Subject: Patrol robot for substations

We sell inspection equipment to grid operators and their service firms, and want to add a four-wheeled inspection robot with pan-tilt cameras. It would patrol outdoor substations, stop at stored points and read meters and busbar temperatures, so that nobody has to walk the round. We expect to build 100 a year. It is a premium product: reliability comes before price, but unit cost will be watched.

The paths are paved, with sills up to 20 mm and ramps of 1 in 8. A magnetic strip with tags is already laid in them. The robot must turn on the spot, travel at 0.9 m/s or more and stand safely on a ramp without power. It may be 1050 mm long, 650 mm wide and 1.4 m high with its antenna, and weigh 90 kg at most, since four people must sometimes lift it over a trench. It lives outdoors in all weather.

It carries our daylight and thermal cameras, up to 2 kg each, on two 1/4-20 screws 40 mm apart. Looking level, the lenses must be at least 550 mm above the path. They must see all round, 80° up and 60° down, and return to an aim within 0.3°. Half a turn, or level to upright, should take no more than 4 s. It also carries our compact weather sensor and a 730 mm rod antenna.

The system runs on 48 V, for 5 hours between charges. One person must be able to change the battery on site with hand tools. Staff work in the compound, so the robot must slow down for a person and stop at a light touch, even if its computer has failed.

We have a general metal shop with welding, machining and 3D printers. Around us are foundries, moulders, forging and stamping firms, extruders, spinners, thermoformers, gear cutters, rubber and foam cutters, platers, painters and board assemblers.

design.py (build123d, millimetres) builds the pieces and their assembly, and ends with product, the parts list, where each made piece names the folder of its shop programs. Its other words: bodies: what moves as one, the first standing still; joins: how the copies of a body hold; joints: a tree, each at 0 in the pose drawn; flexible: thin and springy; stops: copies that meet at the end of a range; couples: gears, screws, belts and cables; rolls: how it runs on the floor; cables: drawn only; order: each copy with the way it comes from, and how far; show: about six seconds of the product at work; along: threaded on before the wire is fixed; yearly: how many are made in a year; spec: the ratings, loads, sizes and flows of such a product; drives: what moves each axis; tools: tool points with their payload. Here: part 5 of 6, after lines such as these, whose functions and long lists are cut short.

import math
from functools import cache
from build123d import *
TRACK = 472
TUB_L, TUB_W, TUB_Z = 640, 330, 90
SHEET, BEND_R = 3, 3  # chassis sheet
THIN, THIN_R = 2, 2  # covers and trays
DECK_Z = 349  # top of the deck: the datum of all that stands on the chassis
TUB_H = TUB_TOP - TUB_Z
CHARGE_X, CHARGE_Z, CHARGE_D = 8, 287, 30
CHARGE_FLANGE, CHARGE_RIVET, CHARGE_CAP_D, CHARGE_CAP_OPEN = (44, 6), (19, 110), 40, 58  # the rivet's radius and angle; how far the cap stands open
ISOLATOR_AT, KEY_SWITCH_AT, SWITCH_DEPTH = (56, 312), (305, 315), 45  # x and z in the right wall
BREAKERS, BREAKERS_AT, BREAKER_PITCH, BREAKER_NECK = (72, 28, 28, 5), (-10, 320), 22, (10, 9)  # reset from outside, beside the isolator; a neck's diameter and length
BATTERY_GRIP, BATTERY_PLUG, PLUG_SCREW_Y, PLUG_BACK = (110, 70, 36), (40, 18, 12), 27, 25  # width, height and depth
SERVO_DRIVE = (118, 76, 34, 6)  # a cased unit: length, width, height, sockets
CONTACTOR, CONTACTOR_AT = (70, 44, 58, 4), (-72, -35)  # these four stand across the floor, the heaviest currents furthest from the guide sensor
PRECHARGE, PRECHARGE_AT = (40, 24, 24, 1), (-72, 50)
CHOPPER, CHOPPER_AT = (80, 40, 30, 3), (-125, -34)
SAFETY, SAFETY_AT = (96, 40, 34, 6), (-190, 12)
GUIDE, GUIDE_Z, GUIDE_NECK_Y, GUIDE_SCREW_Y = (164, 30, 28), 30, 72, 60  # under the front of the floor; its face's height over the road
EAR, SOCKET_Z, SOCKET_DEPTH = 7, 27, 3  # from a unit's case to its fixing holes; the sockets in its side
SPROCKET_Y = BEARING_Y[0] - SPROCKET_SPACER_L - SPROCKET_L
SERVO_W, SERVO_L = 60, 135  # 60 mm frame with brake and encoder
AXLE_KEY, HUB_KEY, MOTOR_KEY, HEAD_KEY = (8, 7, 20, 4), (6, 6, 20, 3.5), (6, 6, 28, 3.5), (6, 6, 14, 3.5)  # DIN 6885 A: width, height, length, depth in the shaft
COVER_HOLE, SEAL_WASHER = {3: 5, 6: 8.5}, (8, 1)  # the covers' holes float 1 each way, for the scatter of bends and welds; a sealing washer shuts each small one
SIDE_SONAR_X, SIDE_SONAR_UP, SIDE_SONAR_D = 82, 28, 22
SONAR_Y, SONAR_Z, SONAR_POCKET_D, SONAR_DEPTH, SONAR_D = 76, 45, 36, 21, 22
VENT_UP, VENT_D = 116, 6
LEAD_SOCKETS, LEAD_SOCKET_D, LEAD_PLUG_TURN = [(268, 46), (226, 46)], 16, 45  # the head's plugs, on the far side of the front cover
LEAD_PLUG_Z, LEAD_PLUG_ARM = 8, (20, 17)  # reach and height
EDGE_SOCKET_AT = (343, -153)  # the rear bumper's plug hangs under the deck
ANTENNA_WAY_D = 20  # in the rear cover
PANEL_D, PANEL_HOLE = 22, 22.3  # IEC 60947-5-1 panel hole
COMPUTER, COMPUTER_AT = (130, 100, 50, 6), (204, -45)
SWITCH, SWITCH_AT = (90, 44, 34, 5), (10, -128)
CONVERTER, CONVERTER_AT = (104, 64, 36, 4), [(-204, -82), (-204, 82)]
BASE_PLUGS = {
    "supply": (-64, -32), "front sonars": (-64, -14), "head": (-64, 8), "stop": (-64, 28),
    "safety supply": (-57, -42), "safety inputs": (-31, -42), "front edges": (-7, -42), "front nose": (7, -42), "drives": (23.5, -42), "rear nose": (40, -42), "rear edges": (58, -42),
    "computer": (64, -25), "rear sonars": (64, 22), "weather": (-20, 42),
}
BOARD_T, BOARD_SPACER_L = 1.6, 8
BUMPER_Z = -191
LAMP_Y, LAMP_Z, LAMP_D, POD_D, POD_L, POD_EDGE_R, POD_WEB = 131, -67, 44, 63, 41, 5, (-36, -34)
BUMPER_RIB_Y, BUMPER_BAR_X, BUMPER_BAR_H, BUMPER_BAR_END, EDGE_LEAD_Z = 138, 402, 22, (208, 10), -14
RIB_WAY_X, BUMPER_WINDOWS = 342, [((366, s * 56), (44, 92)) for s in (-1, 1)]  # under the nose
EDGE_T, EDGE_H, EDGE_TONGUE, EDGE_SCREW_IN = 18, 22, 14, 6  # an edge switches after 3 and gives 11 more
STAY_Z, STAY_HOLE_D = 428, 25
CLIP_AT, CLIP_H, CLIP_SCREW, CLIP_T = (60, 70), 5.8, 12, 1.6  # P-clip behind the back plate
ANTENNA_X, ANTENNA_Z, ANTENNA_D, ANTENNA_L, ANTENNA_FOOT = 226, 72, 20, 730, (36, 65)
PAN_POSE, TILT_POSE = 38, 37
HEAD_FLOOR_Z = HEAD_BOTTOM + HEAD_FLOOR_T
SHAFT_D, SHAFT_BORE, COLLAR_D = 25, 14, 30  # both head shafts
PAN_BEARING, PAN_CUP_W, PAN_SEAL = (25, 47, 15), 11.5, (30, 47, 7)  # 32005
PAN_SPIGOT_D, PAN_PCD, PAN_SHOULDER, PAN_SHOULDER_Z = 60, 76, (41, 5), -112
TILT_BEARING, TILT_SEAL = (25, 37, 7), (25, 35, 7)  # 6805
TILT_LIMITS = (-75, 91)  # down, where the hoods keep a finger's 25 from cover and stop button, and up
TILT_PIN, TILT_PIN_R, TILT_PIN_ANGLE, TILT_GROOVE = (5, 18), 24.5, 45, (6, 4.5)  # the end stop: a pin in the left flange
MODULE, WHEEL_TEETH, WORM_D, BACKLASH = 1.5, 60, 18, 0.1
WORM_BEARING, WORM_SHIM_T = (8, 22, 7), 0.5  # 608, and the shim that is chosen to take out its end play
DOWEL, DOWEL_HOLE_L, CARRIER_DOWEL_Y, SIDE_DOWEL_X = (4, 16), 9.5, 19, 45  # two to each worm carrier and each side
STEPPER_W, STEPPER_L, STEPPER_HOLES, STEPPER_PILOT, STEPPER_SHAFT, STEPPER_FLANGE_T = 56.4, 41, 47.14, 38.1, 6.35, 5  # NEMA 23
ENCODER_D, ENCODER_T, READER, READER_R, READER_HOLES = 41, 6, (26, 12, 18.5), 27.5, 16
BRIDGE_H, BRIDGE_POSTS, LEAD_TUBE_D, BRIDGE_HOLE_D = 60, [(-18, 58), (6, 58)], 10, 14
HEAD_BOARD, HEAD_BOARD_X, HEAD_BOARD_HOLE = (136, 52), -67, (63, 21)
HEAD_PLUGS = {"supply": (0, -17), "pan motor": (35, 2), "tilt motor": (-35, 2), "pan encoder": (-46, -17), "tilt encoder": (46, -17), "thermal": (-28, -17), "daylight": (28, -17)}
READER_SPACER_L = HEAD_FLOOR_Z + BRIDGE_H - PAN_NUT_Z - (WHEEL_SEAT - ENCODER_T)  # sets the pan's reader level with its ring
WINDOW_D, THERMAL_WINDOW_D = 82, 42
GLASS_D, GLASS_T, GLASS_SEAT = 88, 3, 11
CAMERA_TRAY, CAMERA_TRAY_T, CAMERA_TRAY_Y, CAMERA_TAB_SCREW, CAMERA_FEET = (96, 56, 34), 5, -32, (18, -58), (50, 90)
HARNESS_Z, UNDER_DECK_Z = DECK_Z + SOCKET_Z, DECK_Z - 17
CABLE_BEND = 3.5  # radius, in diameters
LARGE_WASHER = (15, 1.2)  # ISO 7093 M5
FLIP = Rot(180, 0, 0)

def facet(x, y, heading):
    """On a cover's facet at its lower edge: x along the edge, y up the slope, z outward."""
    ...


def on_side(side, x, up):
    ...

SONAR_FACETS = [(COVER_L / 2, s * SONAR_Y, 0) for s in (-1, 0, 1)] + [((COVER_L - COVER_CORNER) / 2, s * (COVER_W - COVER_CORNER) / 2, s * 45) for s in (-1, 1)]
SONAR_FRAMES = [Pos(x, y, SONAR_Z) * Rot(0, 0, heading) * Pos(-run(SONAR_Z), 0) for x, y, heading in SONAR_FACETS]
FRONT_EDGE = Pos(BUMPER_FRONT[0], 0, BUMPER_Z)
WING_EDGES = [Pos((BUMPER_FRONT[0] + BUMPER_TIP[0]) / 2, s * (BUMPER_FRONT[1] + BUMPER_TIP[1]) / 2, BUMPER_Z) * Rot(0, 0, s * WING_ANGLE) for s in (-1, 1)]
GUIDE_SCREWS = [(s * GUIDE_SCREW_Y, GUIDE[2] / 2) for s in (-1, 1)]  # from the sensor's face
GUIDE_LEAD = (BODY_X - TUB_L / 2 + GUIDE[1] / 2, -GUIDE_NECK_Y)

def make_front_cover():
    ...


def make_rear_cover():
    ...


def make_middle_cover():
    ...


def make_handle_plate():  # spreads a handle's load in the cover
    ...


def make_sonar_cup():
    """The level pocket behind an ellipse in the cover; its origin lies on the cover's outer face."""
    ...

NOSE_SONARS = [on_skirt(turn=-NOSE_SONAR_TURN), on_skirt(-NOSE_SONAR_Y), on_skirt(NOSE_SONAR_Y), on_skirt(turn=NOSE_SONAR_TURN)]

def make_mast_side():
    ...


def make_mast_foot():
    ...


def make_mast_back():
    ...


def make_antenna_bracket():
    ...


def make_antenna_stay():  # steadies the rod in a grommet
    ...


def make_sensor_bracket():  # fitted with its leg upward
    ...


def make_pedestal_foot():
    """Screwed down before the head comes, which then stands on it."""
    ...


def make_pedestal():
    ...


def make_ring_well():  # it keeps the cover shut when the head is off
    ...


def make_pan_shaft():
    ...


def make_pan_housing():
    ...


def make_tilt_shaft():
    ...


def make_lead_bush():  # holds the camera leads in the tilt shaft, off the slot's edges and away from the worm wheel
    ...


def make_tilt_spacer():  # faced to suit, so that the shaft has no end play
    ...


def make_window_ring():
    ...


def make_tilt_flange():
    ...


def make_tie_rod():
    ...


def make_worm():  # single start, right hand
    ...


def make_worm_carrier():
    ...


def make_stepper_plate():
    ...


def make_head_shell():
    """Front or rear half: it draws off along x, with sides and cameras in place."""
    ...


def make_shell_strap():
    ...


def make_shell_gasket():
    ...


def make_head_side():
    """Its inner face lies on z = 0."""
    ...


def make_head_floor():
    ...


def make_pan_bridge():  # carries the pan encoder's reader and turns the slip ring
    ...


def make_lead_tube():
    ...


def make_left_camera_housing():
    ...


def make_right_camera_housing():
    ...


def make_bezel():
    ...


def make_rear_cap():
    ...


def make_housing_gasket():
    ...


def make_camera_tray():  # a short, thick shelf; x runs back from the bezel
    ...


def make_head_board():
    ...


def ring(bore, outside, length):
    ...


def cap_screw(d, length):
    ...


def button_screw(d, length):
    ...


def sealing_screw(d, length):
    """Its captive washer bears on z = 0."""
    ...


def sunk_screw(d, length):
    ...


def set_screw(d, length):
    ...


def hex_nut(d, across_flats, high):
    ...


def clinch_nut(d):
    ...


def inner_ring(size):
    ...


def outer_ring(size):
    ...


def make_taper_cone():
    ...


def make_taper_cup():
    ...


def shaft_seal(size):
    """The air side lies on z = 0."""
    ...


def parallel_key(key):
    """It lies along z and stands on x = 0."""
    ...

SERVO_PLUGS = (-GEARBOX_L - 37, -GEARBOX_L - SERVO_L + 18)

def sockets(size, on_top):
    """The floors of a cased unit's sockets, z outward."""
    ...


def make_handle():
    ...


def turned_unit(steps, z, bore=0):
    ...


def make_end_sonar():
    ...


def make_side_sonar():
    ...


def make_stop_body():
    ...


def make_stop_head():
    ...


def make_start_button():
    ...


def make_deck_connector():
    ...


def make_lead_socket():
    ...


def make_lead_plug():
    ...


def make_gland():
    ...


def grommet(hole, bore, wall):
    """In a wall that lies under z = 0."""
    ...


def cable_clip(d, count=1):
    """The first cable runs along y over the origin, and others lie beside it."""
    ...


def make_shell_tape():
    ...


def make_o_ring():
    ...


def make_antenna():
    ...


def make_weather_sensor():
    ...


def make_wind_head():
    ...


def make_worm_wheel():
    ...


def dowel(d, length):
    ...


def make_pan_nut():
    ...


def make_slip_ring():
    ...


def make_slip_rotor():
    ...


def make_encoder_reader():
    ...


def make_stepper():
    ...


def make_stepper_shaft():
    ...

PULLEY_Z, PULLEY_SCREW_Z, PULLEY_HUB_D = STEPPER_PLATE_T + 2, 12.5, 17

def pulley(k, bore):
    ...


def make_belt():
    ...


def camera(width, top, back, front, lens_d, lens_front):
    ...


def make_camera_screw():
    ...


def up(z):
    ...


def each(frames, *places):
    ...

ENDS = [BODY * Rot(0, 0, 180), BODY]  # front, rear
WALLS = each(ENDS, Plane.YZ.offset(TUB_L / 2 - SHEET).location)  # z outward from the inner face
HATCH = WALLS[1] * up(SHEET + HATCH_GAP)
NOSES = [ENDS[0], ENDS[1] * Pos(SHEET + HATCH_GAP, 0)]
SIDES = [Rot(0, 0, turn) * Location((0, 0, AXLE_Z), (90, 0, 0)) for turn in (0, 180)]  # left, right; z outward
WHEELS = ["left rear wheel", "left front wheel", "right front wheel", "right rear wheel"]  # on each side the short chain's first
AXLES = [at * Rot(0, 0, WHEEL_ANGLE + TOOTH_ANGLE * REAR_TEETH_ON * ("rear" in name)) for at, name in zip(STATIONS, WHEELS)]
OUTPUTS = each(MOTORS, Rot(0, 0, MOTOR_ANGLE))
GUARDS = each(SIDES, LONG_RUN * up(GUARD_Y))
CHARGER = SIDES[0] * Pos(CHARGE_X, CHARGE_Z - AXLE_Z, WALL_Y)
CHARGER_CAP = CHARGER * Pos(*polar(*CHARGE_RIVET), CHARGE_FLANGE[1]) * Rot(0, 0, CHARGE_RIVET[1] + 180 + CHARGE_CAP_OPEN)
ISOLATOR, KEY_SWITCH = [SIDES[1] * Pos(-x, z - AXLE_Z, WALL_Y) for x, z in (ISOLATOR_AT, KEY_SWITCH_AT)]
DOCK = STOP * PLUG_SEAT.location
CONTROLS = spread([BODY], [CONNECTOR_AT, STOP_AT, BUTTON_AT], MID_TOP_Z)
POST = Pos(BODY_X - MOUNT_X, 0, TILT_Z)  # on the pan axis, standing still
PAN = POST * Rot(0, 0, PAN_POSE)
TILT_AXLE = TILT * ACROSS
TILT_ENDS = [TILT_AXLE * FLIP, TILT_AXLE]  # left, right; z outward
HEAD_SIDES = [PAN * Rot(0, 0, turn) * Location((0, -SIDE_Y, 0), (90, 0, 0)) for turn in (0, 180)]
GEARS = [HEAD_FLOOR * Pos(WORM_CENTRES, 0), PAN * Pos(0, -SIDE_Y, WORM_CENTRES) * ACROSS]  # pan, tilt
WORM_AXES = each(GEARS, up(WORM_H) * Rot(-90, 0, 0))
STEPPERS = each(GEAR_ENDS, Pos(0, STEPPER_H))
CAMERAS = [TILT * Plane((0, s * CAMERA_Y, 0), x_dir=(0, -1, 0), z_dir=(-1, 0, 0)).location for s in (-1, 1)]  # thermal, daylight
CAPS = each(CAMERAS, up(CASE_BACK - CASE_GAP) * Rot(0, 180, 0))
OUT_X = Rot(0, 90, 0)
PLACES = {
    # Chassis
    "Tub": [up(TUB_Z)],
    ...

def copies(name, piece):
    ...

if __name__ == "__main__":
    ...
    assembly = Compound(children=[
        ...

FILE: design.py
        *copies("Front cover", make_front_cover()),  # Front cover
        *copies("Rear cover", make_rear_cover()),  # Rear cover
        *copies("Middle cover", make_middle_cover()),  # Middle cover
        *copies("Cover washer", ring(6.4, 18, 1.6)),  # Cover washer
        *copies("Cover bolt", button_screw(6, 12)),  # Cover bolt
        *copies("Cover screw", sealing_screw(3, 8)),  # Cover screw
        *copies("Top screw", sealing_screw(3, 10)),  # Top screw
        *copies("Lug screw", sealing_screw(3, 8)),  # Lug screw
        *copies("Row screw", sealing_screw(3, 8)),  # Row screw
        *copies("Handle", make_handle()),  # Handle
        *copies("Handle plate", make_handle_plate()),  # Handle plate
        *copies("Handle screw", button_screw(5, 12)),  # Handle screw
        *copies("Sonar cup", make_sonar_cup()),  # Sonar cup
        *copies("End sonar", make_end_sonar()),  # End sonar
        *copies("Cover vent", grommet(VENT_D, 0, THIN)),  # Cover vent
        *copies("Ring well", make_ring_well()),  # Ring well
        *copies("Lead socket", make_lead_socket()),  # Lead socket
        *copies("Lead socket nut", hex_nut(LEAD_SOCKET_D, 19, 4)),  # Lead socket nut
        *copies("Lead plug", make_lead_plug()),  # Lead plug
        *copies("Lead clip", cable_clip(6, 2)),  # Lead clip
        *copies("Clip nut", clinch_nut(5)),  # Clip nut
        *copies("Antenna grommet", grommet(ANTENNA_WAY_D, 5.2, THIN)),  # Antenna grommet
        *copies("Side sonar", make_side_sonar()),  # Side sonar
        *copies("Sonar nut", hex_nut(SIDE_SONAR_D, 32, 9)),  # Sonar nut
        *copies("Deck connector", make_deck_connector()),  # Deck connector
        *copies("Stop button", make_stop_body()),  # Stop button
        *copies("Stop mushroom", make_stop_head()),  # Stop mushroom
        *copies("Start button", make_start_button()),  # Start button
        *copies("Panel nut", hex_nut(PANEL_D, 26, 4)),  # Panel nut
        *copies("Mast foot", make_mast_foot()),  # Mast foot
        *copies("Mast side", make_mast_side()),  # Mast side
        *copies("Mast back", make_mast_back()),  # Mast back
        *copies("Mast bolt", cap_screw(6, 20)),  # Mast bolt
        *copies("Antenna bracket", make_antenna_bracket()),  # Antenna bracket
        *copies("Antenna stay", make_antenna_stay()),  # Antenna stay
        *copies("Stay grommet", grommet(STAY_HOLE_D, ANTENNA_D, SHEET)),  # Stay grommet
        *copies("Sensor bracket", make_sensor_bracket()),  # Sensor bracket
        *copies("Bracket screw", button_screw(5, 8)),  # Bracket screw
        *copies("Mast washer", ring(5.3, *LARGE_WASHER)),  # Mast washer
        *copies("Stay screw", button_screw(5, 10)),  # Stay screw
        *copies("Sensor bracket screw", button_screw(5, 12)),  # Sensor bracket screw
        *copies("Cable clip", cable_clip(5)),  # Cable clip
        *copies("Clip screw", button_screw(5, 8)),  # Clip screw
        *copies("Antenna", make_antenna()),  # Antenna
        *copies("Antenna nut", hex_nut(16, 19, 4)),  # Antenna nut
        *copies("Weather sensor", make_weather_sensor()),  # Weather sensor
        *copies("Wind head", make_wind_head()),  # Wind head
        *copies("Sensor gland", make_gland()),  # Sensor gland
        *copies("Sensor screw", button_screw(5, 12)),  # Sensor screw
        *copies("Pedestal", make_pedestal()),  # Pedestal
        *copies("Pedestal foot", make_pedestal_foot()),  # Pedestal foot
        *copies("Pedestal bolt", sunk_screw(6, 25)),  # Pedestal bolt
        *copies("Pedestal screw", sunk_screw(6, 16)),  # Pedestal screw
        *copies("Gland", make_gland()),  # Gland
        *copies("Pan shaft", make_pan_shaft()),  # Pan shaft
        *copies("Pan shaft screw", cap_screw(5, 16)),  # Pan shaft screw
        *copies("Slip ring", make_slip_ring()),  # Slip ring
        *copies("Slip rotor", make_slip_rotor()),  # Slip rotor
        *copies("Slip ring screw", cap_screw(3, 8)),  # Slip ring screw
        *copies("Pan housing", make_pan_housing()),  # Pan housing
        *copies("Pan housing screw", cap_screw(5, 20)),  # Pan housing screw
        *copies("Pan seal", shaft_seal(PAN_SEAL)),  # Pan seal
        *copies("Pan bearing cone", make_taper_cone()),  # Pan bearing cone
        *copies("Pan bearing cup", make_taper_cup()),  # Pan bearing cup
        *copies("Pan nut", make_pan_nut()),  # Pan nut
        *copies("Head floor", make_head_floor()),  # Head floor
        *copies("Pan bridge", make_pan_bridge()),  # Pan bridge
        *copies("Bridge grommet", grommet(BRIDGE_HOLE_D, LEAD_TUBE_D - 0.4, SHEET)),  # Bridge grommet
        *copies("Bridge spacer", ring(4.3, 10, BRIDGE_H)),  # Bridge spacer
        *copies("Bridge screw", cap_screw(4, 70)),  # Bridge screw
        *copies("Lead tube", make_lead_tube()),  # Lead tube
        *copies("Head board", make_head_board()),  # Head board
        *copies("Head board spacer", ring(3.2, 6, BOARD_SPACER_L)),  # Head board spacer
        *copies("Head board screw", cap_screw(3, 14)),  # Head board screw
        *copies("Worm wheel", make_worm_wheel()),  # Worm wheel
        *copies("Wheel key", parallel_key(HEAD_KEY)),  # Wheel key
        *copies("Encoder ring", ring(SHAFT_D + 0.04, ENCODER_D, ENCODER_T)),  # Encoder ring
        *copies("Encoder reader", make_encoder_reader()),  # Encoder reader
        *copies("Reader spacer", ring(3.2, 8, READER_SPACER_L)),  # Reader spacer
        *copies("Reader screw", cap_screw(3, 20)),  # Reader screw
        *copies("Worm carrier", make_worm_carrier()),  # Worm carrier
        *copies("Carrier screw", cap_screw(4, 14)),  # Carrier screw
        *copies("Carrier dowel", dowel(*DOWEL)),  # Carrier dowel
        *copies("Worm shim", ring(16, WORM_BEARING[1] - 0.1, WORM_SHIM_T)),  # Worm shim
        *copies("Worm", make_worm()),  # Worm
        *copies("Worm bearing outer", outer_ring(WORM_BEARING)),  # Worm bearing outer
        *copies("Worm bearing inner", inner_ring(WORM_BEARING)),  # Worm bearing inner
        *copies("Stepper plate", make_stepper_plate()),  # Stepper plate
        *copies("Stepper plate screw", cap_screw(4, 12)),  # Stepper plate screw
        *copies("Stepper", make_stepper()),  # Stepper
        *copies("Stepper shaft", make_stepper_shaft()),  # Stepper shaft
        *copies("Stepper screw", cap_screw(4, 10)),  # Stepper screw
        *copies("Motor pulley", pulley(0, STEPPER_SHAFT)),  # Motor pulley
        *copies("Worm pulley", pulley(1, WORM_BEARING[0])),  # Worm pulley
        *copies("Motor pulley screw", set_screw(3, 5)),  # Motor pulley screw
        *copies("Worm pulley screw", set_screw(3, 5)),  # Worm pulley screw
        *copies("Belt", make_belt()),  # Belt
        *copies("Head side", make_head_side()),  # Head side
        *copies("Side screw", button_screw(5, 20)),  # Side screw
        *copies("Side dowel", dowel(*DOWEL)),  # Side dowel
        *copies("Tie rod", make_tie_rod()),  # Tie rod
        *copies("Tie rod screw", button_screw(5, 25)),  # Tie rod screw
        *copies("Head shell", make_head_shell()),  # Head shell
        *copies("Shell tape", make_shell_tape()),  # Shell tape
        *copies("Shell screw", button_screw(4, 8)),  # Shell screw
        *copies("Shell strap", make_shell_strap()),  # Shell strap
        *copies("Shell gasket", make_shell_gasket()),  # Shell gasket
        *copies("Shell strap screw", button_screw(3, 8)),  # Shell strap screw
        *copies("Tilt bearing outer", outer_ring(TILT_BEARING)),  # Tilt bearing outer
        *copies("Tilt bearing inner", inner_ring(TILT_BEARING)),  # Tilt bearing inner
        *copies("Tilt seal", shaft_seal(TILT_SEAL)),  # Tilt seal
        *copies("Tilt shaft", make_tilt_shaft()),  # Tilt shaft
        *copies("Lead bush", make_lead_bush()),  # Lead bush
        *copies("Tilt spacer", make_tilt_spacer()),  # Tilt spacer
        *copies("Flange key", parallel_key(HEAD_KEY)),  # Flange key
        *copies("Tilt flange", make_tilt_flange()),  # Tilt flange
        *copies("O-ring", make_o_ring()),  # O-ring
        *copies("Flange set screw", set_screw(5, 16)),  # Flange set screw
        *copies("Cross screw", cap_screw(5, 20)),  # Cross screw
        *copies("Tilt stop pin", dowel(*TILT_PIN)),  # Tilt stop pin
        *copies("Flange screw", cap_screw(5, 14)),  # Flange screw
        *copies("Left camera housing", make_left_camera_housing()),  # Left camera housing
        *copies("Right camera housing", make_right_camera_housing()),  # Right camera housing
        *copies("Housing gasket", make_housing_gasket()),  # Housing gasket
        *copies("Bezel", make_bezel()),  # Bezel
        *copies("Bezel screw", cap_screw(3, 20)),  # Bezel screw
        *copies("Rear cap", make_rear_cap()),  # Rear cap
        *copies("Cap screw", cap_screw(3, 14)),  # Cap screw
        *copies("Camera tray", make_camera_tray()),  # Camera tray
        *copies("Tray screw", cap_screw(4, 12)),  # Tray screw
        *copies("Thermal camera", camera(56, 28, 20, 100, 48, 136)),  # Thermal camera
        *copies("Daylight camera", camera(60, 32, -10, 110, 58, 138)),  # Daylight camera
        *copies("Camera screw", make_camera_screw()),  # Camera screw
        *copies("Window ring", make_window_ring()),  # Window ring
        *copies("Germanium window", turned_unit([(THERMAL_WINDOW_D + 4, GLASS_T)], 0)),  # Germanium window
        *copies("Glass window", turned_unit([(GLASS_D, GLASS_T)], 0)),  # Glass window
    ])


# ---- The product
SHEET_ALLOY, BAR_ALLOY = "aluminium 5052-H32", "aluminium 6061-T6"
BLACK, BLUE, OFF_WHITE = "#202024 paint", "#2c5fb0 paint", "#e6e7e0 paint"
GEAR_MOTOR = "servo gear motor 48 V 400 W, 1.27 N m at 3000 rpm, with brake, encoder and planetary gearbox 50:1"
STEPPER_NAME = "stepper motor NEMA 23, 41 long, D shaft 6.35, 0.55 N m, 2.8 A, 0.7 ohm, 1.4 mH"
TENSIONER_NAME = "automatic chain tensioner for 08B-1, with non-return ratchet for reversing drives, 50 travel"  # takes up 15 mm of the long chain, 1.7 % of wear
SLIP_RING_NAME = "capsule slip ring 22 mm, 18 circuits of 2 A"
STOP_NAME = "emergency stop button 22 mm, compact, twist release, 2 NC"
CHARGER_NAME = "charging socket M30, 3 sunk contacts, 58 V 10 A, with swing cap"
ISOLATOR_NAME = "battery isolator switch M30, 60 V 100 A, with captive key, IP67"
KEY_SWITCH_NAME = "key-operated selector M22, off-on, 2 contacts, 24 V 2 A, IP65"
WEATHER_NAME = "compact weather sensor, 24 V, RS-485"
PULLEY_THREAD = {"male": False, "d": 3, "pitch": 0.5, "from": [PULLEY_HUB_D / 2, 0, PULLEY_SCREW_Z], "to": [WORM_BEARING[0] / 2, 0, PULLEY_SCREW_Z]}
CAMERA_THREADS = [{"male": False, "d": 6.35, "pitch": 1.27, "from": [0, CAMERA_TRAY_Y, z], "to": [0, CAMERA_TRAY_Y + 8, z]} for z in CAMERA_FEET]
GUIDE_THREADS = [{"male": False, "d": 5, "pitch": 0.8, "from": [0, y, z], "to": [-9, y, z]} for y, z in GUIDE_SCREWS]


def made(folder, material, finish):
    return {"folder": folder, "material": material, "finish": finish}


def standard(name, finish="stainless steel"):
    return {"bought": name, "finish": finish}


def unit(name, material, finish, grams, *threads):
    return {"bought": name, "material": material, "finish": finish, "grams": grams, **({"threads": list(threads)} if threads else {})}


def thread(d, pitch, start, end, at=(0, 0), male=False):
    return {"male": male, "d": d, "pitch": pitch, "from": [*at, start], "to": [*at, end]}


def sealed(length, finish="stainless steel"):
    return unit(f"button head screw M3 x {length} with captive bonded sealing washer 8 x 1", "stainless steel", finish, 0.9, thread(3, 0.5, 0, SEAL_WASHER[1] - length, male=True))


def edge_unit(length, kind, grams, screws):
    return unit(f"safety edge on aluminium rail, {length} long, 18 deep, {kind}", "aluminium", "black rubber", grams, *[thread(3, 0.5, -SHEET, -SHEET - 7, (-EDGE_SCREW_IN, y)) for y in screws])


def every(*names):
    return [f"{name}-{k + 1}" for name in names for k in range(len(PLACES[name]))]


def share(k, parts, *names):
    """The copies that belong to the k-th of several like assemblies."""
    return [copy for name in names for size in [len(PLACES[name]) // parts] for copy in every(name)[k * size : (k + 1) * size]]


def place_of(copy):
    name, number = copy.rsplit("-", 1)
    return PLACES[name][int(number) - 1]


def at(frame, point=(0, 0, 0)):
    return [round(v, 3) for v in (frame * Pos(*point)).position]


def way(frame, direction=(0, 0, 1)):
    return [round(v, 6) + 0 for v in (frame * Pos(*direction)).position - frame.position]


def joined(name, host, how):
    hosts = every(host)
    return [[copy, hosts[k], how] for k in range(len(hosts)) for copy in share(k, len(hosts), name)]


def hinge(name, on, frame, z=0, **more):
    return {"name": name, "type": "hinge", "on": on, "moves": name, "at": at(frame, (0, 0, z)), "axis": way(frame), **more}


# ---- What moves as one
WHEEL_PARTS = ("Axle", "Axle bearing inner", "Bearing spacer", "Sprocket spacer", "Axle key", "Axle sprocket", "Axle end washer", "Axle end screw", "Hub key", "Hub", "Hub washer", "Hub nut", "Rim half", "Tyre", "Rim washer", "Rim bolt", "Rim nut", "Rim screw")
OUTPUT_PARTS = ("Gearbox shaft", "Motor key", "Motor spacer", "Motor sprocket", "Motor journal", "Motor end screw", "Motor bearing inner")
PAN_PARTS = (
    "Pan housing", "Pan housing screw", "Pan seal", "Pan bearing cup", "Slip rotor", "Lead tube", "Head floor", "Pan bridge", "Bridge grommet", "Bridge spacer", "Bridge screw", "Head board", "Head board spacer", "Head board screw",
    "Encoder reader", "Reader spacer", "Reader screw", "Worm carrier", "Carrier screw", "Worm shim", "Worm bearing outer", "Stepper plate", "Stepper plate screw", "Stepper", "Stepper screw", "Belt",
    "Carrier dowel", "Head side", "Side screw", "Side dowel", "Tie rod", "Tie rod screw", "Head shell", "Shell tape", "Shell screw", "Shell strap", "Shell gasket", "Shell strap screw", "Tilt bearing outer", "Tilt seal",
)
TILT_PARTS = (
    "Tilt shaft", "Lead bush", "Tilt bearing inner", "Tilt spacer", "Flange key", "Tilt flange", "O-ring", "Flange set screw", "Cross screw", "Tilt stop pin", "Flange screw", "Left camera housing", "Right camera housing", "Housing gasket", "Bezel", "Bezel screw",
    "Rear cap", "Cap screw", "Camera tray", "Tray screw", "Thermal camera", "Daylight camera", "Camera screw", "Window ring", "Germanium window", "Glass window",
)
DRIVES, HEAD_AXES = ["left drive", "right drive"], ["pan", "tilt"]
TILT_RANGE = [limit - TILT_POSE for limit in TILT_LIMITS]
BODIES = {
    "frame": every("Tub"),
    **{name: share(k, 2, *OUTPUT_PARTS) for k, name in enumerate(DRIVES)},
    **{name: share(k, 4, *WHEEL_PARTS) for k, name in enumerate(WHEELS)},
    "pan": every(*PAN_PARTS),
    "tilt": every(*TILT_PARTS) + share(1, 2, "Worm wheel", "Wheel key", "Encoder ring"),
    **{f"{axis} worm": share(k, 2, "Worm", "Worm bearing inner", "Worm pulley", "Worm pulley screw") for k, axis in enumerate(HEAD_AXES)},
    **{f"{axis} rotor": share(k, 2, "Stepper shaft", "Motor pulley", "Motor pulley screw") for k, axis in enumerate(HEAD_AXES)},
    "stop": every("Stop mushroom"),
    "socket cap": every("Socket cap"),
    "isolator": every("Isolator key"),
    "brake release": every("Brake release key"),
}
# Screws are set with medium thread locker, which also seals those that pass an outer wall; the hatch's four have a nylon patch and closed nuts instead.
# The wheel housings' flanges and screw heads, pedestal and its foot, mast foot, the pan shaft's flange, pan housing, head sides, the shell's lower edges, handles and cover washers are bedded on non-setting sealant, which also fills the crown's seam flush.
JOINS = [
    # TIG welds, made before the clinch nuts go in and the powder goes on
    *joined("Front wall", "Tub", "weld"),
    *joined("End wall", "Tub", "weld"),
    *joined("Battery hook", "Hatch", "weld"),
    *joined("Battery tray", "Tub", "weld"),
    *joined("Bumper rib", "Bumper", "weld"),
    *joined("Bumper bar", "Bumper", "weld"),
    *joined("Bumper rib", "Bumper bar", "weld"),
    *joined("Cover lug", "Deck", "weld"),
    *joined("Mast side", "Mast foot", "weld"),
    *joined("Mast side", "Mast back", "weld"),
    *joined("Mast back", "Mast foot", "weld"),
    # Clinch nuts, bearings, seals and dowels
    *joined("Tub nut", "Tub", "press"),
    *joined("Wall nut", "Front wall", "press"),
    *joined("Blind nut", "End wall", "press"),
    *[[nut, wall, "press"] for k, wall in enumerate(every("Front wall", "End wall")) for nut in share(k, 2, "Servo drive nut")],
    *joined("Hatch nut", "Hatch", "press"),
    *joined("Deck nut", "Deck", "press"),
    *joined("Mount nut", "Saddle", "press"),
    *joined("Cover nut", "Saddle", "press"),
    *[[nut, cover, "press"] for nut, cover in zip(every("Clip nut"), every("Front cover", "Middle cover", "Rear cover"))],
    *[[nut, outer, "press"] for k, outer in enumerate(every("Rim half")[1::2]) for nut in share(k, 4, "Rim nut")],
    *joined("Axle bearing outer", "Bearing housing", "press"),
    *joined("Axle bearing inner", "Axle", "press"),
    *joined("Axle seal", "Bearing housing", "press"),
    *joined("Motor bearing outer", "Drive rail", "press"),
    *joined("Motor bearing inner", "Motor journal", "press"),  # a push fit, j6, against a shoulder
    *joined("Pan bearing cup", "Pan housing", "press"),
    *joined("Pan bearing cone", "Pan shaft", "press"),
    *joined("Pan seal", "Pan housing", "press"),
    *joined("Worm bearing outer", "Worm carrier", "press"),
    *joined("Worm bearing inner", "Worm", "press"),  # a push fit, j6, against a shoulder
    *joined("Tilt bearing outer", "Head side", "press"),
    *joined("Tilt bearing inner", "Tilt shaft", "press"),  # a push fit, j6, so that a side draws off by hand
    *joined("Tilt seal", "Head side", "press"),
    *[[pin, host, "press"] for k, host in enumerate(("Head floor-1", "Head side-1")) for pin in share(k, 2, "Carrier dowel")],
    *joined("Side dowel", "Head side", "press"),
    ["Tilt stop pin-1", "Tilt flange-1", "press"],
    *joined("Lead bush", "Tilt shaft", "press"),
    *joined("Lead tube", "Bridge grommet", "press"),  # the rubber grips the tube and turns the slip ring
    # Self-adhesive foam and wear strip
    *joined("Battery pad", "Battery hook", "glue"),
    *joined("Battery runner", "Battery tray", "glue"),
    *joined("Hatch gasket", "Hatch", "glue"),
    *joined("Deck gasket", "Deck", "glue"),
    *joined("Cover gasket", "Deck", "glue"),
    *joined("Middle seal", "Saddle", "glue"),
    *joined("Saddle seal", "Saddle", "glue"),
    *joined("Shell tape", "Head side", "glue"),
    # Silicone, which seals and can be cut out
    *joined("Lamp", "Nose", "glue"),
    *joined("Nose sonar", "Nose", "glue"),
    *joined("End sonar", "Sonar cup", "glue"),
    *joined("Germanium window", "Window ring", "glue"),
    ["Window ring-1", "Bezel-1", "glue"],
    ["Glass window-1", "Bezel-2", "glue"],
    # Acrylic adhesive and retaining compound
    *[[cup, cover, "glue"] for k, cover in enumerate(every("Front cover", "Rear cover")) for cup in share(k, 2, "Sonar cup")],
    *joined("Ring well", "Front cover", "glue"),
    *joined("Hatch washer", "Hatch", "glue"),
    *joined("Mount spacer", "Saddle", "glue"),
    *[[spacer, "Saddle-1", "glue"] for spacer in every("Top spacer")],
    *joined("Lead tube", "Slip rotor", "glue"),
    ["Encoder ring-2", "Tilt shaft-1", "glue"],
]
JOINTS = [
    *[hinge(name, "frame", frame, SPROCKET_Y) for name, frame in zip(DRIVES, OUTPUTS)],
    *[hinge(name, "frame", frame, TRACK / 2) for name, frame in zip(WHEELS, AXLES)],
    hinge("pan", "frame", POST, PAN_SHOULDER_Z),
    hinge("tilt", "pan", TILT_AXLE, range=TILT_RANGE),
    *[hinge(f"{axis} worm", "pan", frame) for axis, frame in zip(HEAD_AXES, WORM_AXES)],
    *[hinge(f"{axis} rotor", "pan", frame) for axis, frame in zip(HEAD_AXES, STEPPERS)],
    {"name": "stop", "type": "slide", "on": "frame", "moves": "stop", "at": at(CONTROLS[1], (0, 0, 10)), "axis": [0, 0, -1], "range": [0, 5], "holds_by": every("Stop mushroom", "Stop button")},
    hinge("socket cap", "frame", CHARGER_CAP, holds_by=every("Socket cap", "Charging socket"), range=[-CHARGE_CAP_OPEN, 120 - CHARGE_CAP_OPEN]),  # from shut to clear of the plug
    hinge("isolator", "frame", ISOLATOR, holds_by=every("Isolator key", "Isolator"), range=[0, 90]),
    hinge("brake release", "frame", KEY_SWITCH, holds_by=every("Brake release key", "Brake release"), range=[0, 90]),
]
COUPLES = [
    *[{"follows": name, "drive": WHEELS[2 * k], "between": [f"Motor sprocket-{k + 1}", f"Axle sprocket-{2 * k + 1}"], "belt": f"Short chain-{k + 1}"} for k, name in enumerate(DRIVES)],
    *[{"follows": WHEELS[2 * k + 1], "drive": name, "between": [f"Axle sprocket-{2 * k + 2}", f"Motor sprocket-{k + 1}"], "belt": f"Long chain-{k + 1}"} for k, name in enumerate(DRIVES)],
    *[{"follows": f"{axis} worm", "drive": axis, "ratio": sense * WHEEL_TEETH, "between": share(k, 2, "Worm", "Worm wheel")} for k, (axis, sense) in enumerate(zip(HEAD_AXES, (1, -1)))],
    *[{"follows": f"{axis} rotor", "drive": f"{axis} worm", "between": share(k, 2, "Motor pulley", "Worm pulley"), "belt": f"Belt-{k + 1}"} for k, axis in enumerate(HEAD_AXES)],
]


# ---- Order of assembly
TOP, BELOW = [0, 0, 1], [0, 0, -1]


def put(names, direction=None, travel=60):
    return [{"put": names, **({"from": direction, "travel": travel} if direction else {})}]


def fit(names, travel=40, local=(0, 0, 1)):
    """Each copy comes along an axis of its own; those that come the same way share a step."""
    steps = {}
    for copy in names:
        steps.setdefault(tuple(way(place_of(copy), local)), []).append(copy)
    return [{"put": group, "from": list(direction), "travel": travel} for direction, group in steps.items()]


def one_by_one(names, travel=40, local=(0, 0, 1)):
    return [step for copy in names for step in fit([copy], travel, local)]


def bench(name, direction, travel, *steps):
    """Built aside, then brought as a whole."""
    return [{"group": name, "steps": [step for some in steps for step in some]}] + put([f"@{name}"], direction, travel)


def wound(names):  # a chain is closed by its connecting link, a belt is slipped on before it is tightened, tape is laid round
    return [{"put": [copy], "in_place": "wound"} for copy in names]


def drive_module(k):
    """The journal is pressed into its bearing first, on an anvil through the rail; its spigot then slips into the sprocket, so no force goes through the gearbox."""
    of, out = lambda *names: share(k, 2, *names), way(SIDES[k])
    return bench(
        f"drive module {k + 1}", TOP, 280,
        put(of("Gearbox", "Servo motor", "Gearbox shaft")),
        fit(of("Motor key"), 50, (1, 0, 0)),
        put(of("Motor plate"), out),
        fit(of("Gearbox screw"), 60),
        one_by_one(of("Motor spacer", "Motor sprocket"), 50),
        fit(of("Motor post"), 70),
        bench(f"drive rail {k + 1}", out, 60, put(of("Drive rail")), fit(of("Motor bearing outer", "Motor bearing inner"), 30, BELOW), fit(of("Motor journal"), 30, BELOW)),
        fit(of("Motor end screw"), 50),
        fit(of("Post washer"), 250),
        fit(of("Post screw"), 250),  # tightened once the journal has centred the gearbox
        fit(of("Tensioner spacer"), 40, BELOW),
        *[fit(share(2 * k + n, 4, "Chain tensioner", "Tensioner shoe"), 60, BELOW) for n in range(2)],
        fit(of("Short tensioner screw", "Long tensioner screw"), 80),
    )


def wheel_unit(k):
    of, out = lambda *names: share(k, 4, *names), way(AXLES[k])
    outer, inner = of("Axle bearing outer"), of("Axle bearing inner")
    return bench(
        f"wheel unit {k + 1}", out, 100,
        put(of("Bearing housing")),
        put([outer[0], inner[0]], out, 80),
        put(of("Bearing spacer"), out),
        put([outer[1], inner[1]], out),
        put(of("Circlip"), out),
        put(of("Axle"), out, 120),
        put(of("Axle seal"), out, 80),
        fit(of("Sprocket spacer"), 60, BELOW),
        fit(of("Axle key", "Hub key"), 60, (1, 0, 0)),
    ) + fit(of("Housing screw"), 100)


def sprocket_steps(k):
    """Lowered into the end of the tub, then pushed on."""
    path = [way(AXLES[k], (0, 0, -60)), [math.copysign(12, AXLES[k].position.X), 0, 0], [0, 0, TUB_H]]
    return [{"put": [copy], "path": path} for copy in share(k, 4, "Axle sprocket", "Axle end washer", "Axle end screw")]


def lowered(names, inward):
    """Down past the motors, then out toward a rail."""
    return [{"put": [copy], "path": [way(side, (0, 0, -inward)), way(side, (-30, 0, 0)), [0, 0, TUB_H]]} for copy in names for side in [SIDES[place_of(copy).position.Y > 0]]]


def wall_fittings(k):
    if not k:
        return fit(every("Charging socket", "Socket cap"), 60) + fit(share(0, 2, "Socket nut"), 50)
    switches = fit(every("Isolator", "Isolator key"), 60) + fit(every("Brake release", "Brake release key"), 60) + fit(share(1, 2, "Socket nut") + every("Key switch nut"), 50)
    return switches + [{"put": every("Breaker block"), "path": [[0, -15, 0], [0, 0, 60]]}] + fit(every("Breaker boot"))


def drive_side(k):
    """The left chain guard comes from above, before the right motor is in its way; the right one comes through the hatch, over its sill."""
    of, downhill = lambda *names: share(k, 2, *names), way(GUARDS[k], (-150, 0, 0))
    guard = [{"put": of("Chain guard"), "path": [way(GUARDS[k], (0, 0, -42)), *([downhill, [120, 0, 0]] * 2 if k else [[0, 0, TUB_H]])]}]
    wheels = wheel_unit(2 * k) + wheel_unit(2 * k + 1) + lowered(of("Guard spacer"), 20) + sprocket_steps(2 * k) + sprocket_steps(2 * k + 1)
    return drive_module(k) + wheels + wall_fittings(k) + wound(of("Short chain", "Long chain")) + guard + lowered(of("Guard screw"), 25)


def wheel(k):
    """It comes off with its hub, by the middle nut; four screws from behind keep the halves together when the three bolts are out."""
    of, out = lambda *names: share(k, 4, *names), way(AXLES[k])
    halves = of("Rim half")
    outer = bench(f"outer rim half {k + 1}", out, 60, put(halves[1:]), fit(of("Rim nut")))
    steps = put(of("Hub")), put(halves[:1], out), put(of("Tyre"), out, 100), outer, fit(of("Rim screw"), 70), fit(of("Rim washer"), 60), fit(of("Rim bolt"), 70)
    return bench(f"wheel {k + 1}", out, 110, *steps) + one_by_one(of("Hub washer", "Hub nut"), 70)


def tail():
    """Hatch, rear nose and rear bumper are one unit: with its four bright screws out and two plugs off, the battery slides out."""
    steps = put(every("Hatch")), fit(every("Battery hook"), 20, (1, 0, 0)), fit(every("Hatch nut", "Battery pad")), fit(every("Hatch gasket", "Hatch washer"), 60, BELOW), nose_and_bumper(1)
    return bench("tail", way(HATCH), 80, *steps) + fit(every("Hatch screw"), 160)


def guide():
    steps = put(every("Guide bracket")), put(every("Guide sensor"), BELOW), fit(every("Guide screw"))
    return bench("guide", BELOW, 60, *steps) + fit(every("Guide washer")) + fit(every("Guide bracket screw"))


def nose_and_bumper(k):
    of, out = lambda *names: share(k, 2, *names), way(WALLS[k])
    return (
        bench(f"nose {k + 1}", out, 60, put(of("Nose")), fit(of("Lamp", "Nose sonar"), 120))
        + fit(of("Nose washer"), 150)
        + fit(of("Nose screw"), 150)
        + bench(
            f"bumper {k + 1}", out, 150,
            put(of("Bumper")),
            put(of("Bumper rib"), BELOW, 70),
            put(of("Bumper bar"), BELOW, 70),
            fit(of("Bar grommet") + every("Bumper grommet")[k:]),
            one_by_one(of("Front edge", "Wing edge", "Last wing edge"), 80, (1, 0, 0)),
            fit(of("Edge screw")),
        )
        + fit(every("Rear bumper screw" if k else "Bumper screw"), 160)
    )


def saddle(k):
    of = lambda *names: share(k, 2, *names)
    steps = put(of("Saddle")), fit(of("Mount nut", "Cover nut")), fit(of("Saddle edging"), 40, BELOW), fit(of("Mount spacer") + ([] if k else every("Top spacer"))), fit(of("Saddle seal"), 100, (0, 1, 0))
    return bench(f"saddle {k + 1}", TOP, 100, *steps) + fit(of("Saddle screw"), 110) + fit(of("Middle seal"), 20, BELOW)


def lead_socket(k):
    return fit([every("Lead socket")[k]], 30, BELOW) + fit([every("Lead socket nut")[k]], 30)


def end_cover_steps(k):
    of = lambda *names: share(k, 2, *names)
    cups = [step for cup, at_facet in zip(of("Sonar cup"), SONAR_FACETS) for step in put([cup], way(ENDS[k] * facet(*at_facet), BELOW))]
    return (
        bench(
            f"end cover {k + 1}", TOP, 120,
            put([every("Front cover", "Rear cover")[k]]),
            fit(of("Handle")),
            fit(of("Handle plate")),
            fit(of("Handle screw")),
            cups,
            fit(of("End sonar"), 80),
            fit(every("Antenna grommet" if k else "Cover vent") + share(2 * k, 3, "Clip nut")),
            fit(every("Ring well")[k:], 100, BELOW),
            *[lead_socket(n) for n in range(2) if not k],
        )
        + fit(of("Cover washer"))
        + fit(of("Cover bolt", "Cover screw", "Lug screw"))
    )


def worm_drive(k):
    of, along = lambda *names: share(k, 2, *names), way(WORM_AXES[k])
    outer, inner = of("Worm bearing outer"), of("Worm bearing inner")
    return (
        bench(
            f"worm carrier {k + 1}", way(GEARS[k], (1, 0, 0)), 70,
            put(of("Worm carrier")),
            put(of("Worm shim"), along, 100),
            bench(f"worm {k + 1}", along, 100, put(of("Worm")), put([outer[0], inner[0]], way(WORM_AXES[k], BELOW)), put([outer[1], inner[1]], along)),
            put(of("Stepper plate"), along),
            fit(of("Stepper plate screw")),
        )
        + fit(of("Carrier dowel", "Carrier screw"), 180)
        + put(of("Stepper", "Stepper shaft"), way(WORM_AXES[k], BELOW), 160)
        + fit(of("Stepper screw"), 140)
        + fit(of("Motor pulley", "Worm pulley"), 80)
        + fit(of("Motor pulley screw", "Worm pulley screw"), 12)
        + wound(of("Belt"))
    )


def camera_steps(k):
    of, ahead, back = lambda *names: share(k, 2, *names), way(CAMERAS[k]), way(CAPS[k])
    gaskets, lens = of("Housing gasket"), every("Thermal camera", "Daylight camera")[k]
    return bench(
        f"camera {k + 1}", way(TILT_ENDS[k]), 60,
        put([every("Left camera housing", "Right camera housing")[k]]),
        fit(of("O-ring"), 40, BELOW),
        fit(of("Tilt flange"), 40, BELOW),
        fit(of("Flange screw") + every("Tilt stop pin")[k:]),
        put(gaskets[:1], ahead, 20),
        bench(
            f"bezel {k + 1}", ahead, 170,
            put(of("Bezel")),
            one_by_one(every("Glass window") if k else every("Window ring", "Germanium window"), 30, BELOW),
            bench(f"camera tray {k + 1}", back, 40, put(of("Camera tray")), put([lens], way(CAMERAS[k], (0, 1, 0))), fit(of("Camera screw"), 60)),
            fit(of("Tray screw"), 160),
        ),
        fit(of("Bezel screw"), 90),
        put(gaskets[1:], back, 20),
        put(of("Rear cap"), back, 30),
        fit(of("Cap screw")),
    ) + fit(of("Cross screw", "Flange set screw"), 100)


def head_side(k):
    """Without its seal: a sleeve bears on the inner ring through the empty seat while the shaft goes in."""
    of, inward = lambda *names: share(k, 2, *names), way(HEAD_SIDES[k], BELOW)
    return put(of("Head side")) + wound(of("Shell tape")) + put(of("Tilt bearing outer", "Tilt bearing inner"), inward)


RIGHT = way(HEAD_SIDES[1])

HEAD_STEPS = [
    put(every("Pedestal")),
    fit(every("Gland")),
    put(every("Pan shaft"), BELOW, 160),
    fit(every("Pan shaft screw"), 60),
    put(every("Slip ring", "Slip rotor"), BELOW),
    fit(every("Slip ring screw"), 50),
    bench(
        "pan bearings", TOP, 110,
        put(every("Pan housing")),
        put(share(0, 2, "Pan bearing cup", "Pan bearing cone"), BELOW),
        put(every("Pan seal"), BELOW),
        put(share(1, 2, "Pan bearing cup", "Pan bearing cone"), TOP),
    ),
    put(every("Head floor"), TOP, 90),
    fit(every("Pan housing screw"), 90),
    fit(every("Head board spacer"), 70),
    fit(every("Head board"), 70),
    fit(every("Head board screw"), 70),
    fit(share(0, 2, "Wheel key"), 110, (1, 0, 0)),
    one_by_one(share(0, 2, "Worm wheel", "Encoder ring") + every("Pan nut"), 60),
    fit(every("Lead tube"), 120),
    worm_drive(0),
    fit(every("Bridge spacer"), 130),
    bench("pan bridge", TOP, 90, put(every("Pan bridge")), fit(every("Bridge grommet", "Reader spacer")), fit(share(0, 2, "Encoder reader")), fit(share(0, 2, "Reader screw"))),
    fit(every("Bridge screw"), 140),
    bench(
        "tilt drive", TOP, 140,
        head_side(0),
        fit(share(1, 2, "Encoder reader")),
        fit(share(1, 2, "Reader screw")),
        bench("tilt shaft", RIGHT, 80, put(every("Tilt shaft")), fit(share(1, 2, "Wheel key"), 30, (1, 0, 0)), one_by_one(share(1, 2, "Worm wheel", "Encoder ring") + every("Tilt spacer"), 100, BELOW)),
        worm_drive(1),
        fit(every("Tie rod"), 200),
        fit(share(0, 2, "Tie rod screw"), 60),
    ),
    fit(share(0, 2, "Side dowel", "Side screw"), 100),
    bench("right side", RIGHT, 60, head_side(1)),
    fit(share(1, 2, "Tie rod screw"), 60),
    fit(share(1, 2, "Side dowel", "Side screw"), 100),
    fit(every("Tilt seal"), 40, BELOW),  # over a thin cone that covers the key seat and the cross hole
    fit(every("Flange key"), 120, (1, 0, 0)),
    camera_steps(0),
    camera_steps(1),
    fit(every("Lead bush"), 30),  # over both camera leads, before their contacts go into the plugs
    bench("rear shell", way(PAN, (1, 0, 0)), 150, put(every("Shell strap")), put(every("Shell gasket"), TOP), put(share(0, 2, "Head shell"), TOP, 20), fit(share(1, 2, "Shell strap screw"))),
    fit(share(1, 2, "Head shell"), 150, (1, 0, 0)),
    fit(every("Shell screw") + share(0, 2, "Shell strap screw"), 60),
]
ORDER = [
    put(every("Tub")),
    put(every("Front wall", "End wall", "Battery tray"), TOP, 270),
    fit(every("Tub nut", "Wall nut", "Servo drive nut", "Blind nut", "Floor drain", "Guide grommet"), 20),
    put(every("Battery runner"), TOP, 270),
    fit(every("Contactor", "Precharge relay", "Brake chopper", "Safety controller"), 270),
    bench("battery dock", TOP, 270, put(every("Battery stop")), fit(every("Battery plug")), fit(every("Battery plug screw"))),
    fit(every("Floor screw", "Battery stop screw"), 270),
    *[drive_side(k) for k in range(2)],
    fit(every("Servo drive")),
    fit(every("Servo drive screw")),
    *[lead_socket(k) for k in (3, 4, 5)],
    fit(every("Lead plug")[3:], 12),
    put(every("Battery"), [1, 0, 0], 400),
    guide(),
    nose_and_bumper(0),
    tail(),
    bench(
        "deck", TOP, 60,
        put(every("Deck")),
        fit(every("Cover lug")),
        fit(every("Deck nut", "Deck edging", "Cleat")),
        lead_socket(2),
        put(every("Deck gasket"), BELOW),
        fit(every("Deck washer")),
        fit(every("Cleat screw", "Computer", "Radio", "Network switch", "Converter 24 V", "Converter 12 V", "Base board spacer"), 70),
        fit(every("Unit screw", "Base board"), 70),
        fit(every("Base board screw", "Cover gasket"), 70),
    ),
    fit(every("Deck screw"), 260),  # with these eight out, the deck lifts off with all that stands on it
    *[wheel(k) for k in range(4)],
    *[saddle(k) for k in range(2)],
    bench(
        "middle cover", TOP, 120,
        put(every("Middle cover")),
        fit(every("Side sonar"), 30, BELOW),
        fit(every("Sonar nut") + share(1, 3, "Clip nut")),
        put(every("Stop button", "Stop mushroom"), TOP),
        fit(every("Deck connector", "Start button"), 60),
        fit(every("Panel nut"), 60),
    ),
    fit(every("Row screw")),
    *[end_cover_steps(k) for k in range(2)],
    fit(every("Top screw")),
    put(every("Pedestal foot"), TOP),
    fit(every("Pedestal bolt"), 100),
    bench("head", TOP, 60, *HEAD_STEPS),
    fit(every("Pedestal screw"), 100),
    bench("mast", TOP, 60, put(every("Mast foot")), put(every("Mast back"), TOP, 30), put(every("Mast side"), TOP, 450)),
    fit(every("Mast bolt"), 450),
    bench("antenna", TOP, 460, put(every("Antenna bracket")), fit(every("Antenna"), 70), fit(every("Antenna nut"), 50)),
    bench("antenna stay", TOP, 450, put(every("Antenna stay")), fit(every("Stay grommet"))),
    bench("weather sensor", [1, 0, 0], 60, put(every("Sensor bracket")), put(every("Weather sensor", "Wind head"), TOP), fit(every("Sensor screw", "Sensor gland"), 60)),
    fit(every("Mast washer"), 160),
    fit(every("Bracket screw", "Stay screw", "Sensor bracket screw"), 160),
    [{"put": ["Lead plug-3"], "path": [[0, 0, -9], [60, 0, 0]]}],
    fit(every("Lead plug")[:2] + every("Lead clip", "Cable clip"), 12),
    fit(every("Clip screw")),
]


# ---- Cables
def cable(d, *points, body="frame", frame=Pos(), finish="black rubber"):
    """From corner to corner, each rounded. A name among the points changes the body that holds those after it."""
    bodies, spots = [], []
    for point in points:
        if isinstance(point, str):
            body = point
        else:
            bodies.append(body)
            spots.append(Vector(at(frame, point)))
    ways = [(b - a).normalized() for a, b in zip(spots, spots[1:])]
    through = [(bodies[0], spots[0], ways[0])]
    for on, spot, before, after in zip(bodies[1:], spots[1:], ways, ways[1:]):
        reach = CABLE_BEND * d * math.tan(math.radians(before.get_angle(after)) / 2)
        through += [(on, spot - before * reach, before), (on, spot + after * reach, after)]
    through.append((bodies[-1], spots[-1], ways[-1]))
    return {"d": d, "finish": finish, "through": [[on, [round(v, 2) for v in spot], [round(v, 4) for v in heading]] for on, spot, heading in through]}


def pair(d, *points, apart=(0, 1, 0)):
    """Plus and minus, side by side, so that their fields cancel."""
    return [cable(d, *points, frame=Pos(Vector(apart) * (s * 0.55 * d)), finish=f"{colour} rubber") for s, colour in ((1, "red"), (-1, "black"))]


def leaving(frame, length, point=(0, 0, 0)):
    """A cable's end, and its first corner."""
    return [at(frame, point), at(frame * up(length), point)]


def entering(frame, length, point=(0, 0, 0)):
    return leaving(frame, length, point)[::-1]


def unit_sockets(name, size, on_top=False, k=0):
    return each([PLACES[name][k]], *sockets(size, on_top))


def clipped(clip, *along, beside=0):
    """Corners on the line through a cable clip."""
    return [at(clip, (beside, y, CLIP_H + 0.1)) for y in along]


def from_plug(k, length, beside=0):
    return leaving(PLACES["Lead plug"][k] * Pos(LEAD_PLUG_ARM[0], beside, LEAD_PLUG_ARM[1]) * OUT_X, length)


def into_socket(k, length):
    return entering(PLACES["Lead socket"][k] * up(-6) * FLIP, length)


def from_board(plug, z=HARNESS_Z):
    return leaving(PLACES["Base board"][0] * Pos(*BASE_PLUGS[plug], BOARD_T), z - DECK_Z - BOARD_SPACER_L - BOARD_T)


def under_deck(plug, y, z=UNDER_DECK_Z):
    """Down through the deck beside the base board."""
    x, over = from_board(plug)[0][0], HARNESS_Z + 1
    return from_board(plug, over) + [(x, y, over), (x, y, z)]


def from_head_board(plug, z):
    """In the head's coordinates."""
    x, y = HEAD_BOARD_X + HEAD_PLUGS[plug][1], -HEAD_PLUGS[plug][0]
    return [(x, y, HEAD_FLOOR_Z + BOARD_SPACER_L + BOARD_T), (x, y, z)]


def power_cables():
    breaker, contactor, chopper = unit_sockets("Breaker block", BREAKERS, True), unit_sockets("Contactor", CONTACTOR, True), unit_sockets("Brake chopper", CHOPPER, True)
    front, rear = [unit_sockets("Servo drive", SERVO_DRIVE, True, k) for k in range(2)]
    minus, plus = DOCK * Location((-BATTERY_PLUG[0] / 2, 0, 15), (0, -90, 0)), DOCK * Location((-15, BATTERY_PLUG[1] / 2, 15), (-90, 0, 0))
    isolator = ISOLATOR * up(-SWITCH_DEPTH) * FLIP
    plugs = [each([motor], *[Location((-SERVO_W / 2 - 16, 0, z), (0, -90, 0)) for z in SERVO_PLUGS]) for motor in PLACES["Servo motor"]]
    high, low = unit_sockets("Converter 24 V", CONVERTER), unit_sockets("Converter 12 V", CONVERTER)
    button = CONTROLS[2] * Location((0, 1 - PANEL_D / 2, -19), (90, 0, 0))
    return [
        cable(5, *leaving(plus, 140), *entering(isolator, 60, (-6, 0, 0)), finish="red rubber"),
        cable(5, *leaving(isolator, 20, (6, 0, 0)), *entering(breaker[4], 37), finish="red rubber"),
        cable(5, *leaving(minus, 20), *entering(breaker[3], 85)),
        *pair(5, *leaving(breaker[0], 62), (-46, 62, 200), *entering(contactor[2], 52), apart=(1, 0, 0)),
        *pair(5, *leaving(contactor[0], 22), *entering(chopper[0], 50)),
        *pair(5, *leaving(chopper[2], 70), (-205, -9, 245), *entering(front[3], 56)),
        *pair(5, *leaving(chopper[1], 120), (-40, -34, 240), (225, -9, 240), *entering(rear[2], 34)),
        cable(5, *leaving(contactor[3], 22), *entering(unit_sockets("Precharge relay", PRECHARGE, True)[0], 56)),
        *[cable(7, *leaving(drive[4], 27), (s * 180, s * 45, 238), (s * 32, s * 45, 238), *entering(plug[0], 40)) for s, drive, plug in zip((1, -1), (rear, front), plugs)],
        *[cable(5, *leaving(drive[5], 22), (s * 185, s * 66, 236), (s * 45, s * 66, 236), (s * 45, s * 66, 289), *entering(plug[1], 27)) for s, drive, plug in zip((1, -1), (rear, front), plugs)],
        cable(7, *leaving(CHARGER * Location((0, CHARGE_D / 2, -15), (-90, 0, 0)), 29), (8, -95, 323), (8, -20, 295), (-10, 50, 295), *entering(breaker[2], 50)),
        cable(5, *leaving(breaker[1], 70), (-60, 30, 337), (-185, 8, 337), (-185, 8, HARNESS_Z), (-55, 8, HARNESS_Z), (-55, 62, HARNESS_Z), *entering(button, 21, (-3, 0, 0))),
        cable(5, *leaving(button, 24, (3, 4, 0)), (-93, 72, 386), (-93, -28, 384), *entering(high[3], 22)),
        cable(5, at(high[0]), at(low[3])),
        cable(5, *leaving(high[2], 33), (-80, -30, HARNESS_Z), *from_board("supply", 378)[::-1]),
        cable(4, *leaving(low[0], 27), (-60, 30, 370), (100, 16, 378), *entering(unit_sockets("Computer", COMPUTER)[5], 45)),
        cable(4, *leaving(low[1], 40), (-65, 24, 381), (-69, -62, 384), *entering(unit_sockets("Network switch", SWITCH)[0], 20)),
    ]


def control_cables():
    """In the tub: the safety controller's leads, and the bus from drive to drive and on to the guide sensor."""
    safety = unit_sockets("Safety controller", SAFETY, True)
    front, rear = [unit_sockets("Servo drive", SERVO_DRIVE, True, k) for k in range(2)]
    return [
        cable(5, *under_deck("safety supply", -72, 315), (-32, -80, 270), (-32, -80, 218), (-190, -76, 212), *entering(safety[0], 55)),
        cable(5, *under_deck("safety inputs", -72, 272), (-22, -4, 268), (-30, -4, 222), (-110, 4, 222), (-150, 4, 188), *entering(safety[1], 62)),
        cable(4, *leaving(safety[2], 45), (-110, 5, 172), (-98, -42, 188), *entering(unit_sockets("Contactor", CONTACTOR, True)[1], 40)),
        cable(4, *leaving(safety[3], 110), (-80, 5, 234), (225, 9, 234), *entering(rear[3], 34)),
        cable(4, *leaving(safety[4], 80), (-215, 9, 235), *entering(front[2], 40)),
        cable(3, *leaving(safety[5], 106), (-100, 84, 231), (230, 84, 231), *entering(KEY_SWITCH * up(-SWITCH_DEPTH) * FLIP, 32)),
        cable(4, *under_deck("drives", -64, 337), (230, -64, 337), (265, -44, 320), *entering(rear[0], 36)),
        cable(4, *leaving(front[1], 26), (-185, 26, 240), (245, 26, 235), (283, -26, 235), *entering(rear[1], 26)),
        cable(4, *leaving(front[0], 22), (-245, 44, 205), (GUIDE_LEAD[0], GUIDE_LEAD[1], 150), (*GUIDE_LEAD, GUIDE_Z + GUIDE[2] + SOCKET_DEPTH)),
    ]


def end_cables(k):
    """Lamps, safety edges and sonars at one end, each kind chained from the base board. The edges lie in series: wing, front, last wing."""
    end, nose, name, lamp = ENDS[k], NOSES[k], ("front", "rear")[k], TUB_L / 2 + POD_L - 24
    here, in_nose = [lambda *points, frame=frame: [at(frame, point) for point in points] for frame in (end, nose)]
    sonars = each([end], *[sonar * Pos(-SONAR_DEPTH - 18, 0) * Rot(0, -90, 0) for sonar in SONAR_FRAMES])
    low = each([nose], *[sonar * up(-18) * FLIP for sonar in NOSE_SONARS])
    sides = [end * on_side(side, SIDE_SONAR_X, SIDE_SONAR_UP) * up(-THIN - 12) * FLIP for side in (-1, 1)]
    tongue = lambda edge, y: nose * edge * Location((-EDGE_TONGUE, y, EDGE_LEAD_Z), (0, -90, 0))
    y, z = EDGE_SOCKET_AT[1], BUMPER_Z + EDGE_LEAD_Z
    into_wing = entering(tongue(WING_EDGES[0], 40), 11)
    if k:
        feeds = [
            cable(3, *from_board("rear edges", 371), *here((76, -118, 21), (150, -122, 22), (290, -138, 17)), *into_socket(2, 11)),
            cable(3, *from_plug(2, 10), *here((400, y, -85), (385, -176, -140), (350, -192, -185), (350, -180, z - 14), (362, y, z)), *into_wing),
            cable(4, *under_deck("rear nose", -74, 330), (76, -20, 337), (200, 0, 337), *into_socket(4, 50)),
        ]
    else:
        feeds = [
            cable(3, *under_deck("front edges", -58), (-175, -30, 337), (-215, 75, 325), *into_socket(5, 35)),
            cable(3, from_plug(5, 0)[0], *in_nose((RIB_WAY_X, y, z)), *into_wing),
            cable(4, *under_deck("front nose", -80, 336), (-15, -92, 336), (-190, -50, 332), *into_socket(3, 40)),
        ]
    return feeds + [
        *[cable(3, *leaving(tongue(FRONT_EDGE, s * 105), 20), *entering(tongue(wing, -s * 56), 18)) for s, wing in zip((-1, 1), WING_EDGES)],
        cable(3, *from_plug(3 + k, 30, 2), *in_nose((385, 20, -140), (350, 70, -150), (350, 70, LAMP_Z), (lamp - 12, 95, LAMP_Z), (lamp - 12, LAMP_Y, LAMP_Z), (lamp, LAMP_Y, LAMP_Z))),  # both leads have slack to draw the nose off and reach the plug
        cable(3, *from_plug(3 + k, 30, -2), *in_nose((385, 0, -165), (345, -40, -173)), *entering(low[0], 50, (-4, 0, 0))),
        cable(3, *in_nose(*[(x, s * (LAMP_Y - 11), LAMP_Z - 11) for x, s in ((lamp, 1), (lamp - 11, 1), (lamp - 11, -1), (lamp, -1))])),
        *[cable(3, *leaving(a, 18, (4, 0, 0)), *entering(b, 18, (-4, 0, 0))) for a, b in zip(low, low[1:])],
        cable(3, *from_board(f"{name} sonars"), *here((64, 152, 30)), *entering(sides[1], 12, (4, 0, 0))),
        *[cable(3, *leaving(side, 12, (4 * -s, 0, 0)), *here((90, s * 150, 12), (106, s * 119, 37), (175, s * 130, 30), (240, s * 139, 45)), *entering(corner, 7, (0, 8 * s, 0))) for s, side, corner in zip((-1, 1), sides, sonars[3:])],
        *[cable(3, *leaving(corner, 6, (0, -5 * s, 0)), *entering(ahead, 16, (0, 4 * s, 0))) for s, ahead, corner in zip((-1, 1), sonars[::2], sonars[3:])],
        *[cable(3, *leaving(a, 16, (0, 4, 0)), *entering(b, 16, (0, -4, 0))) for a, b in zip(sonars, sonars[1:3])],
    ]
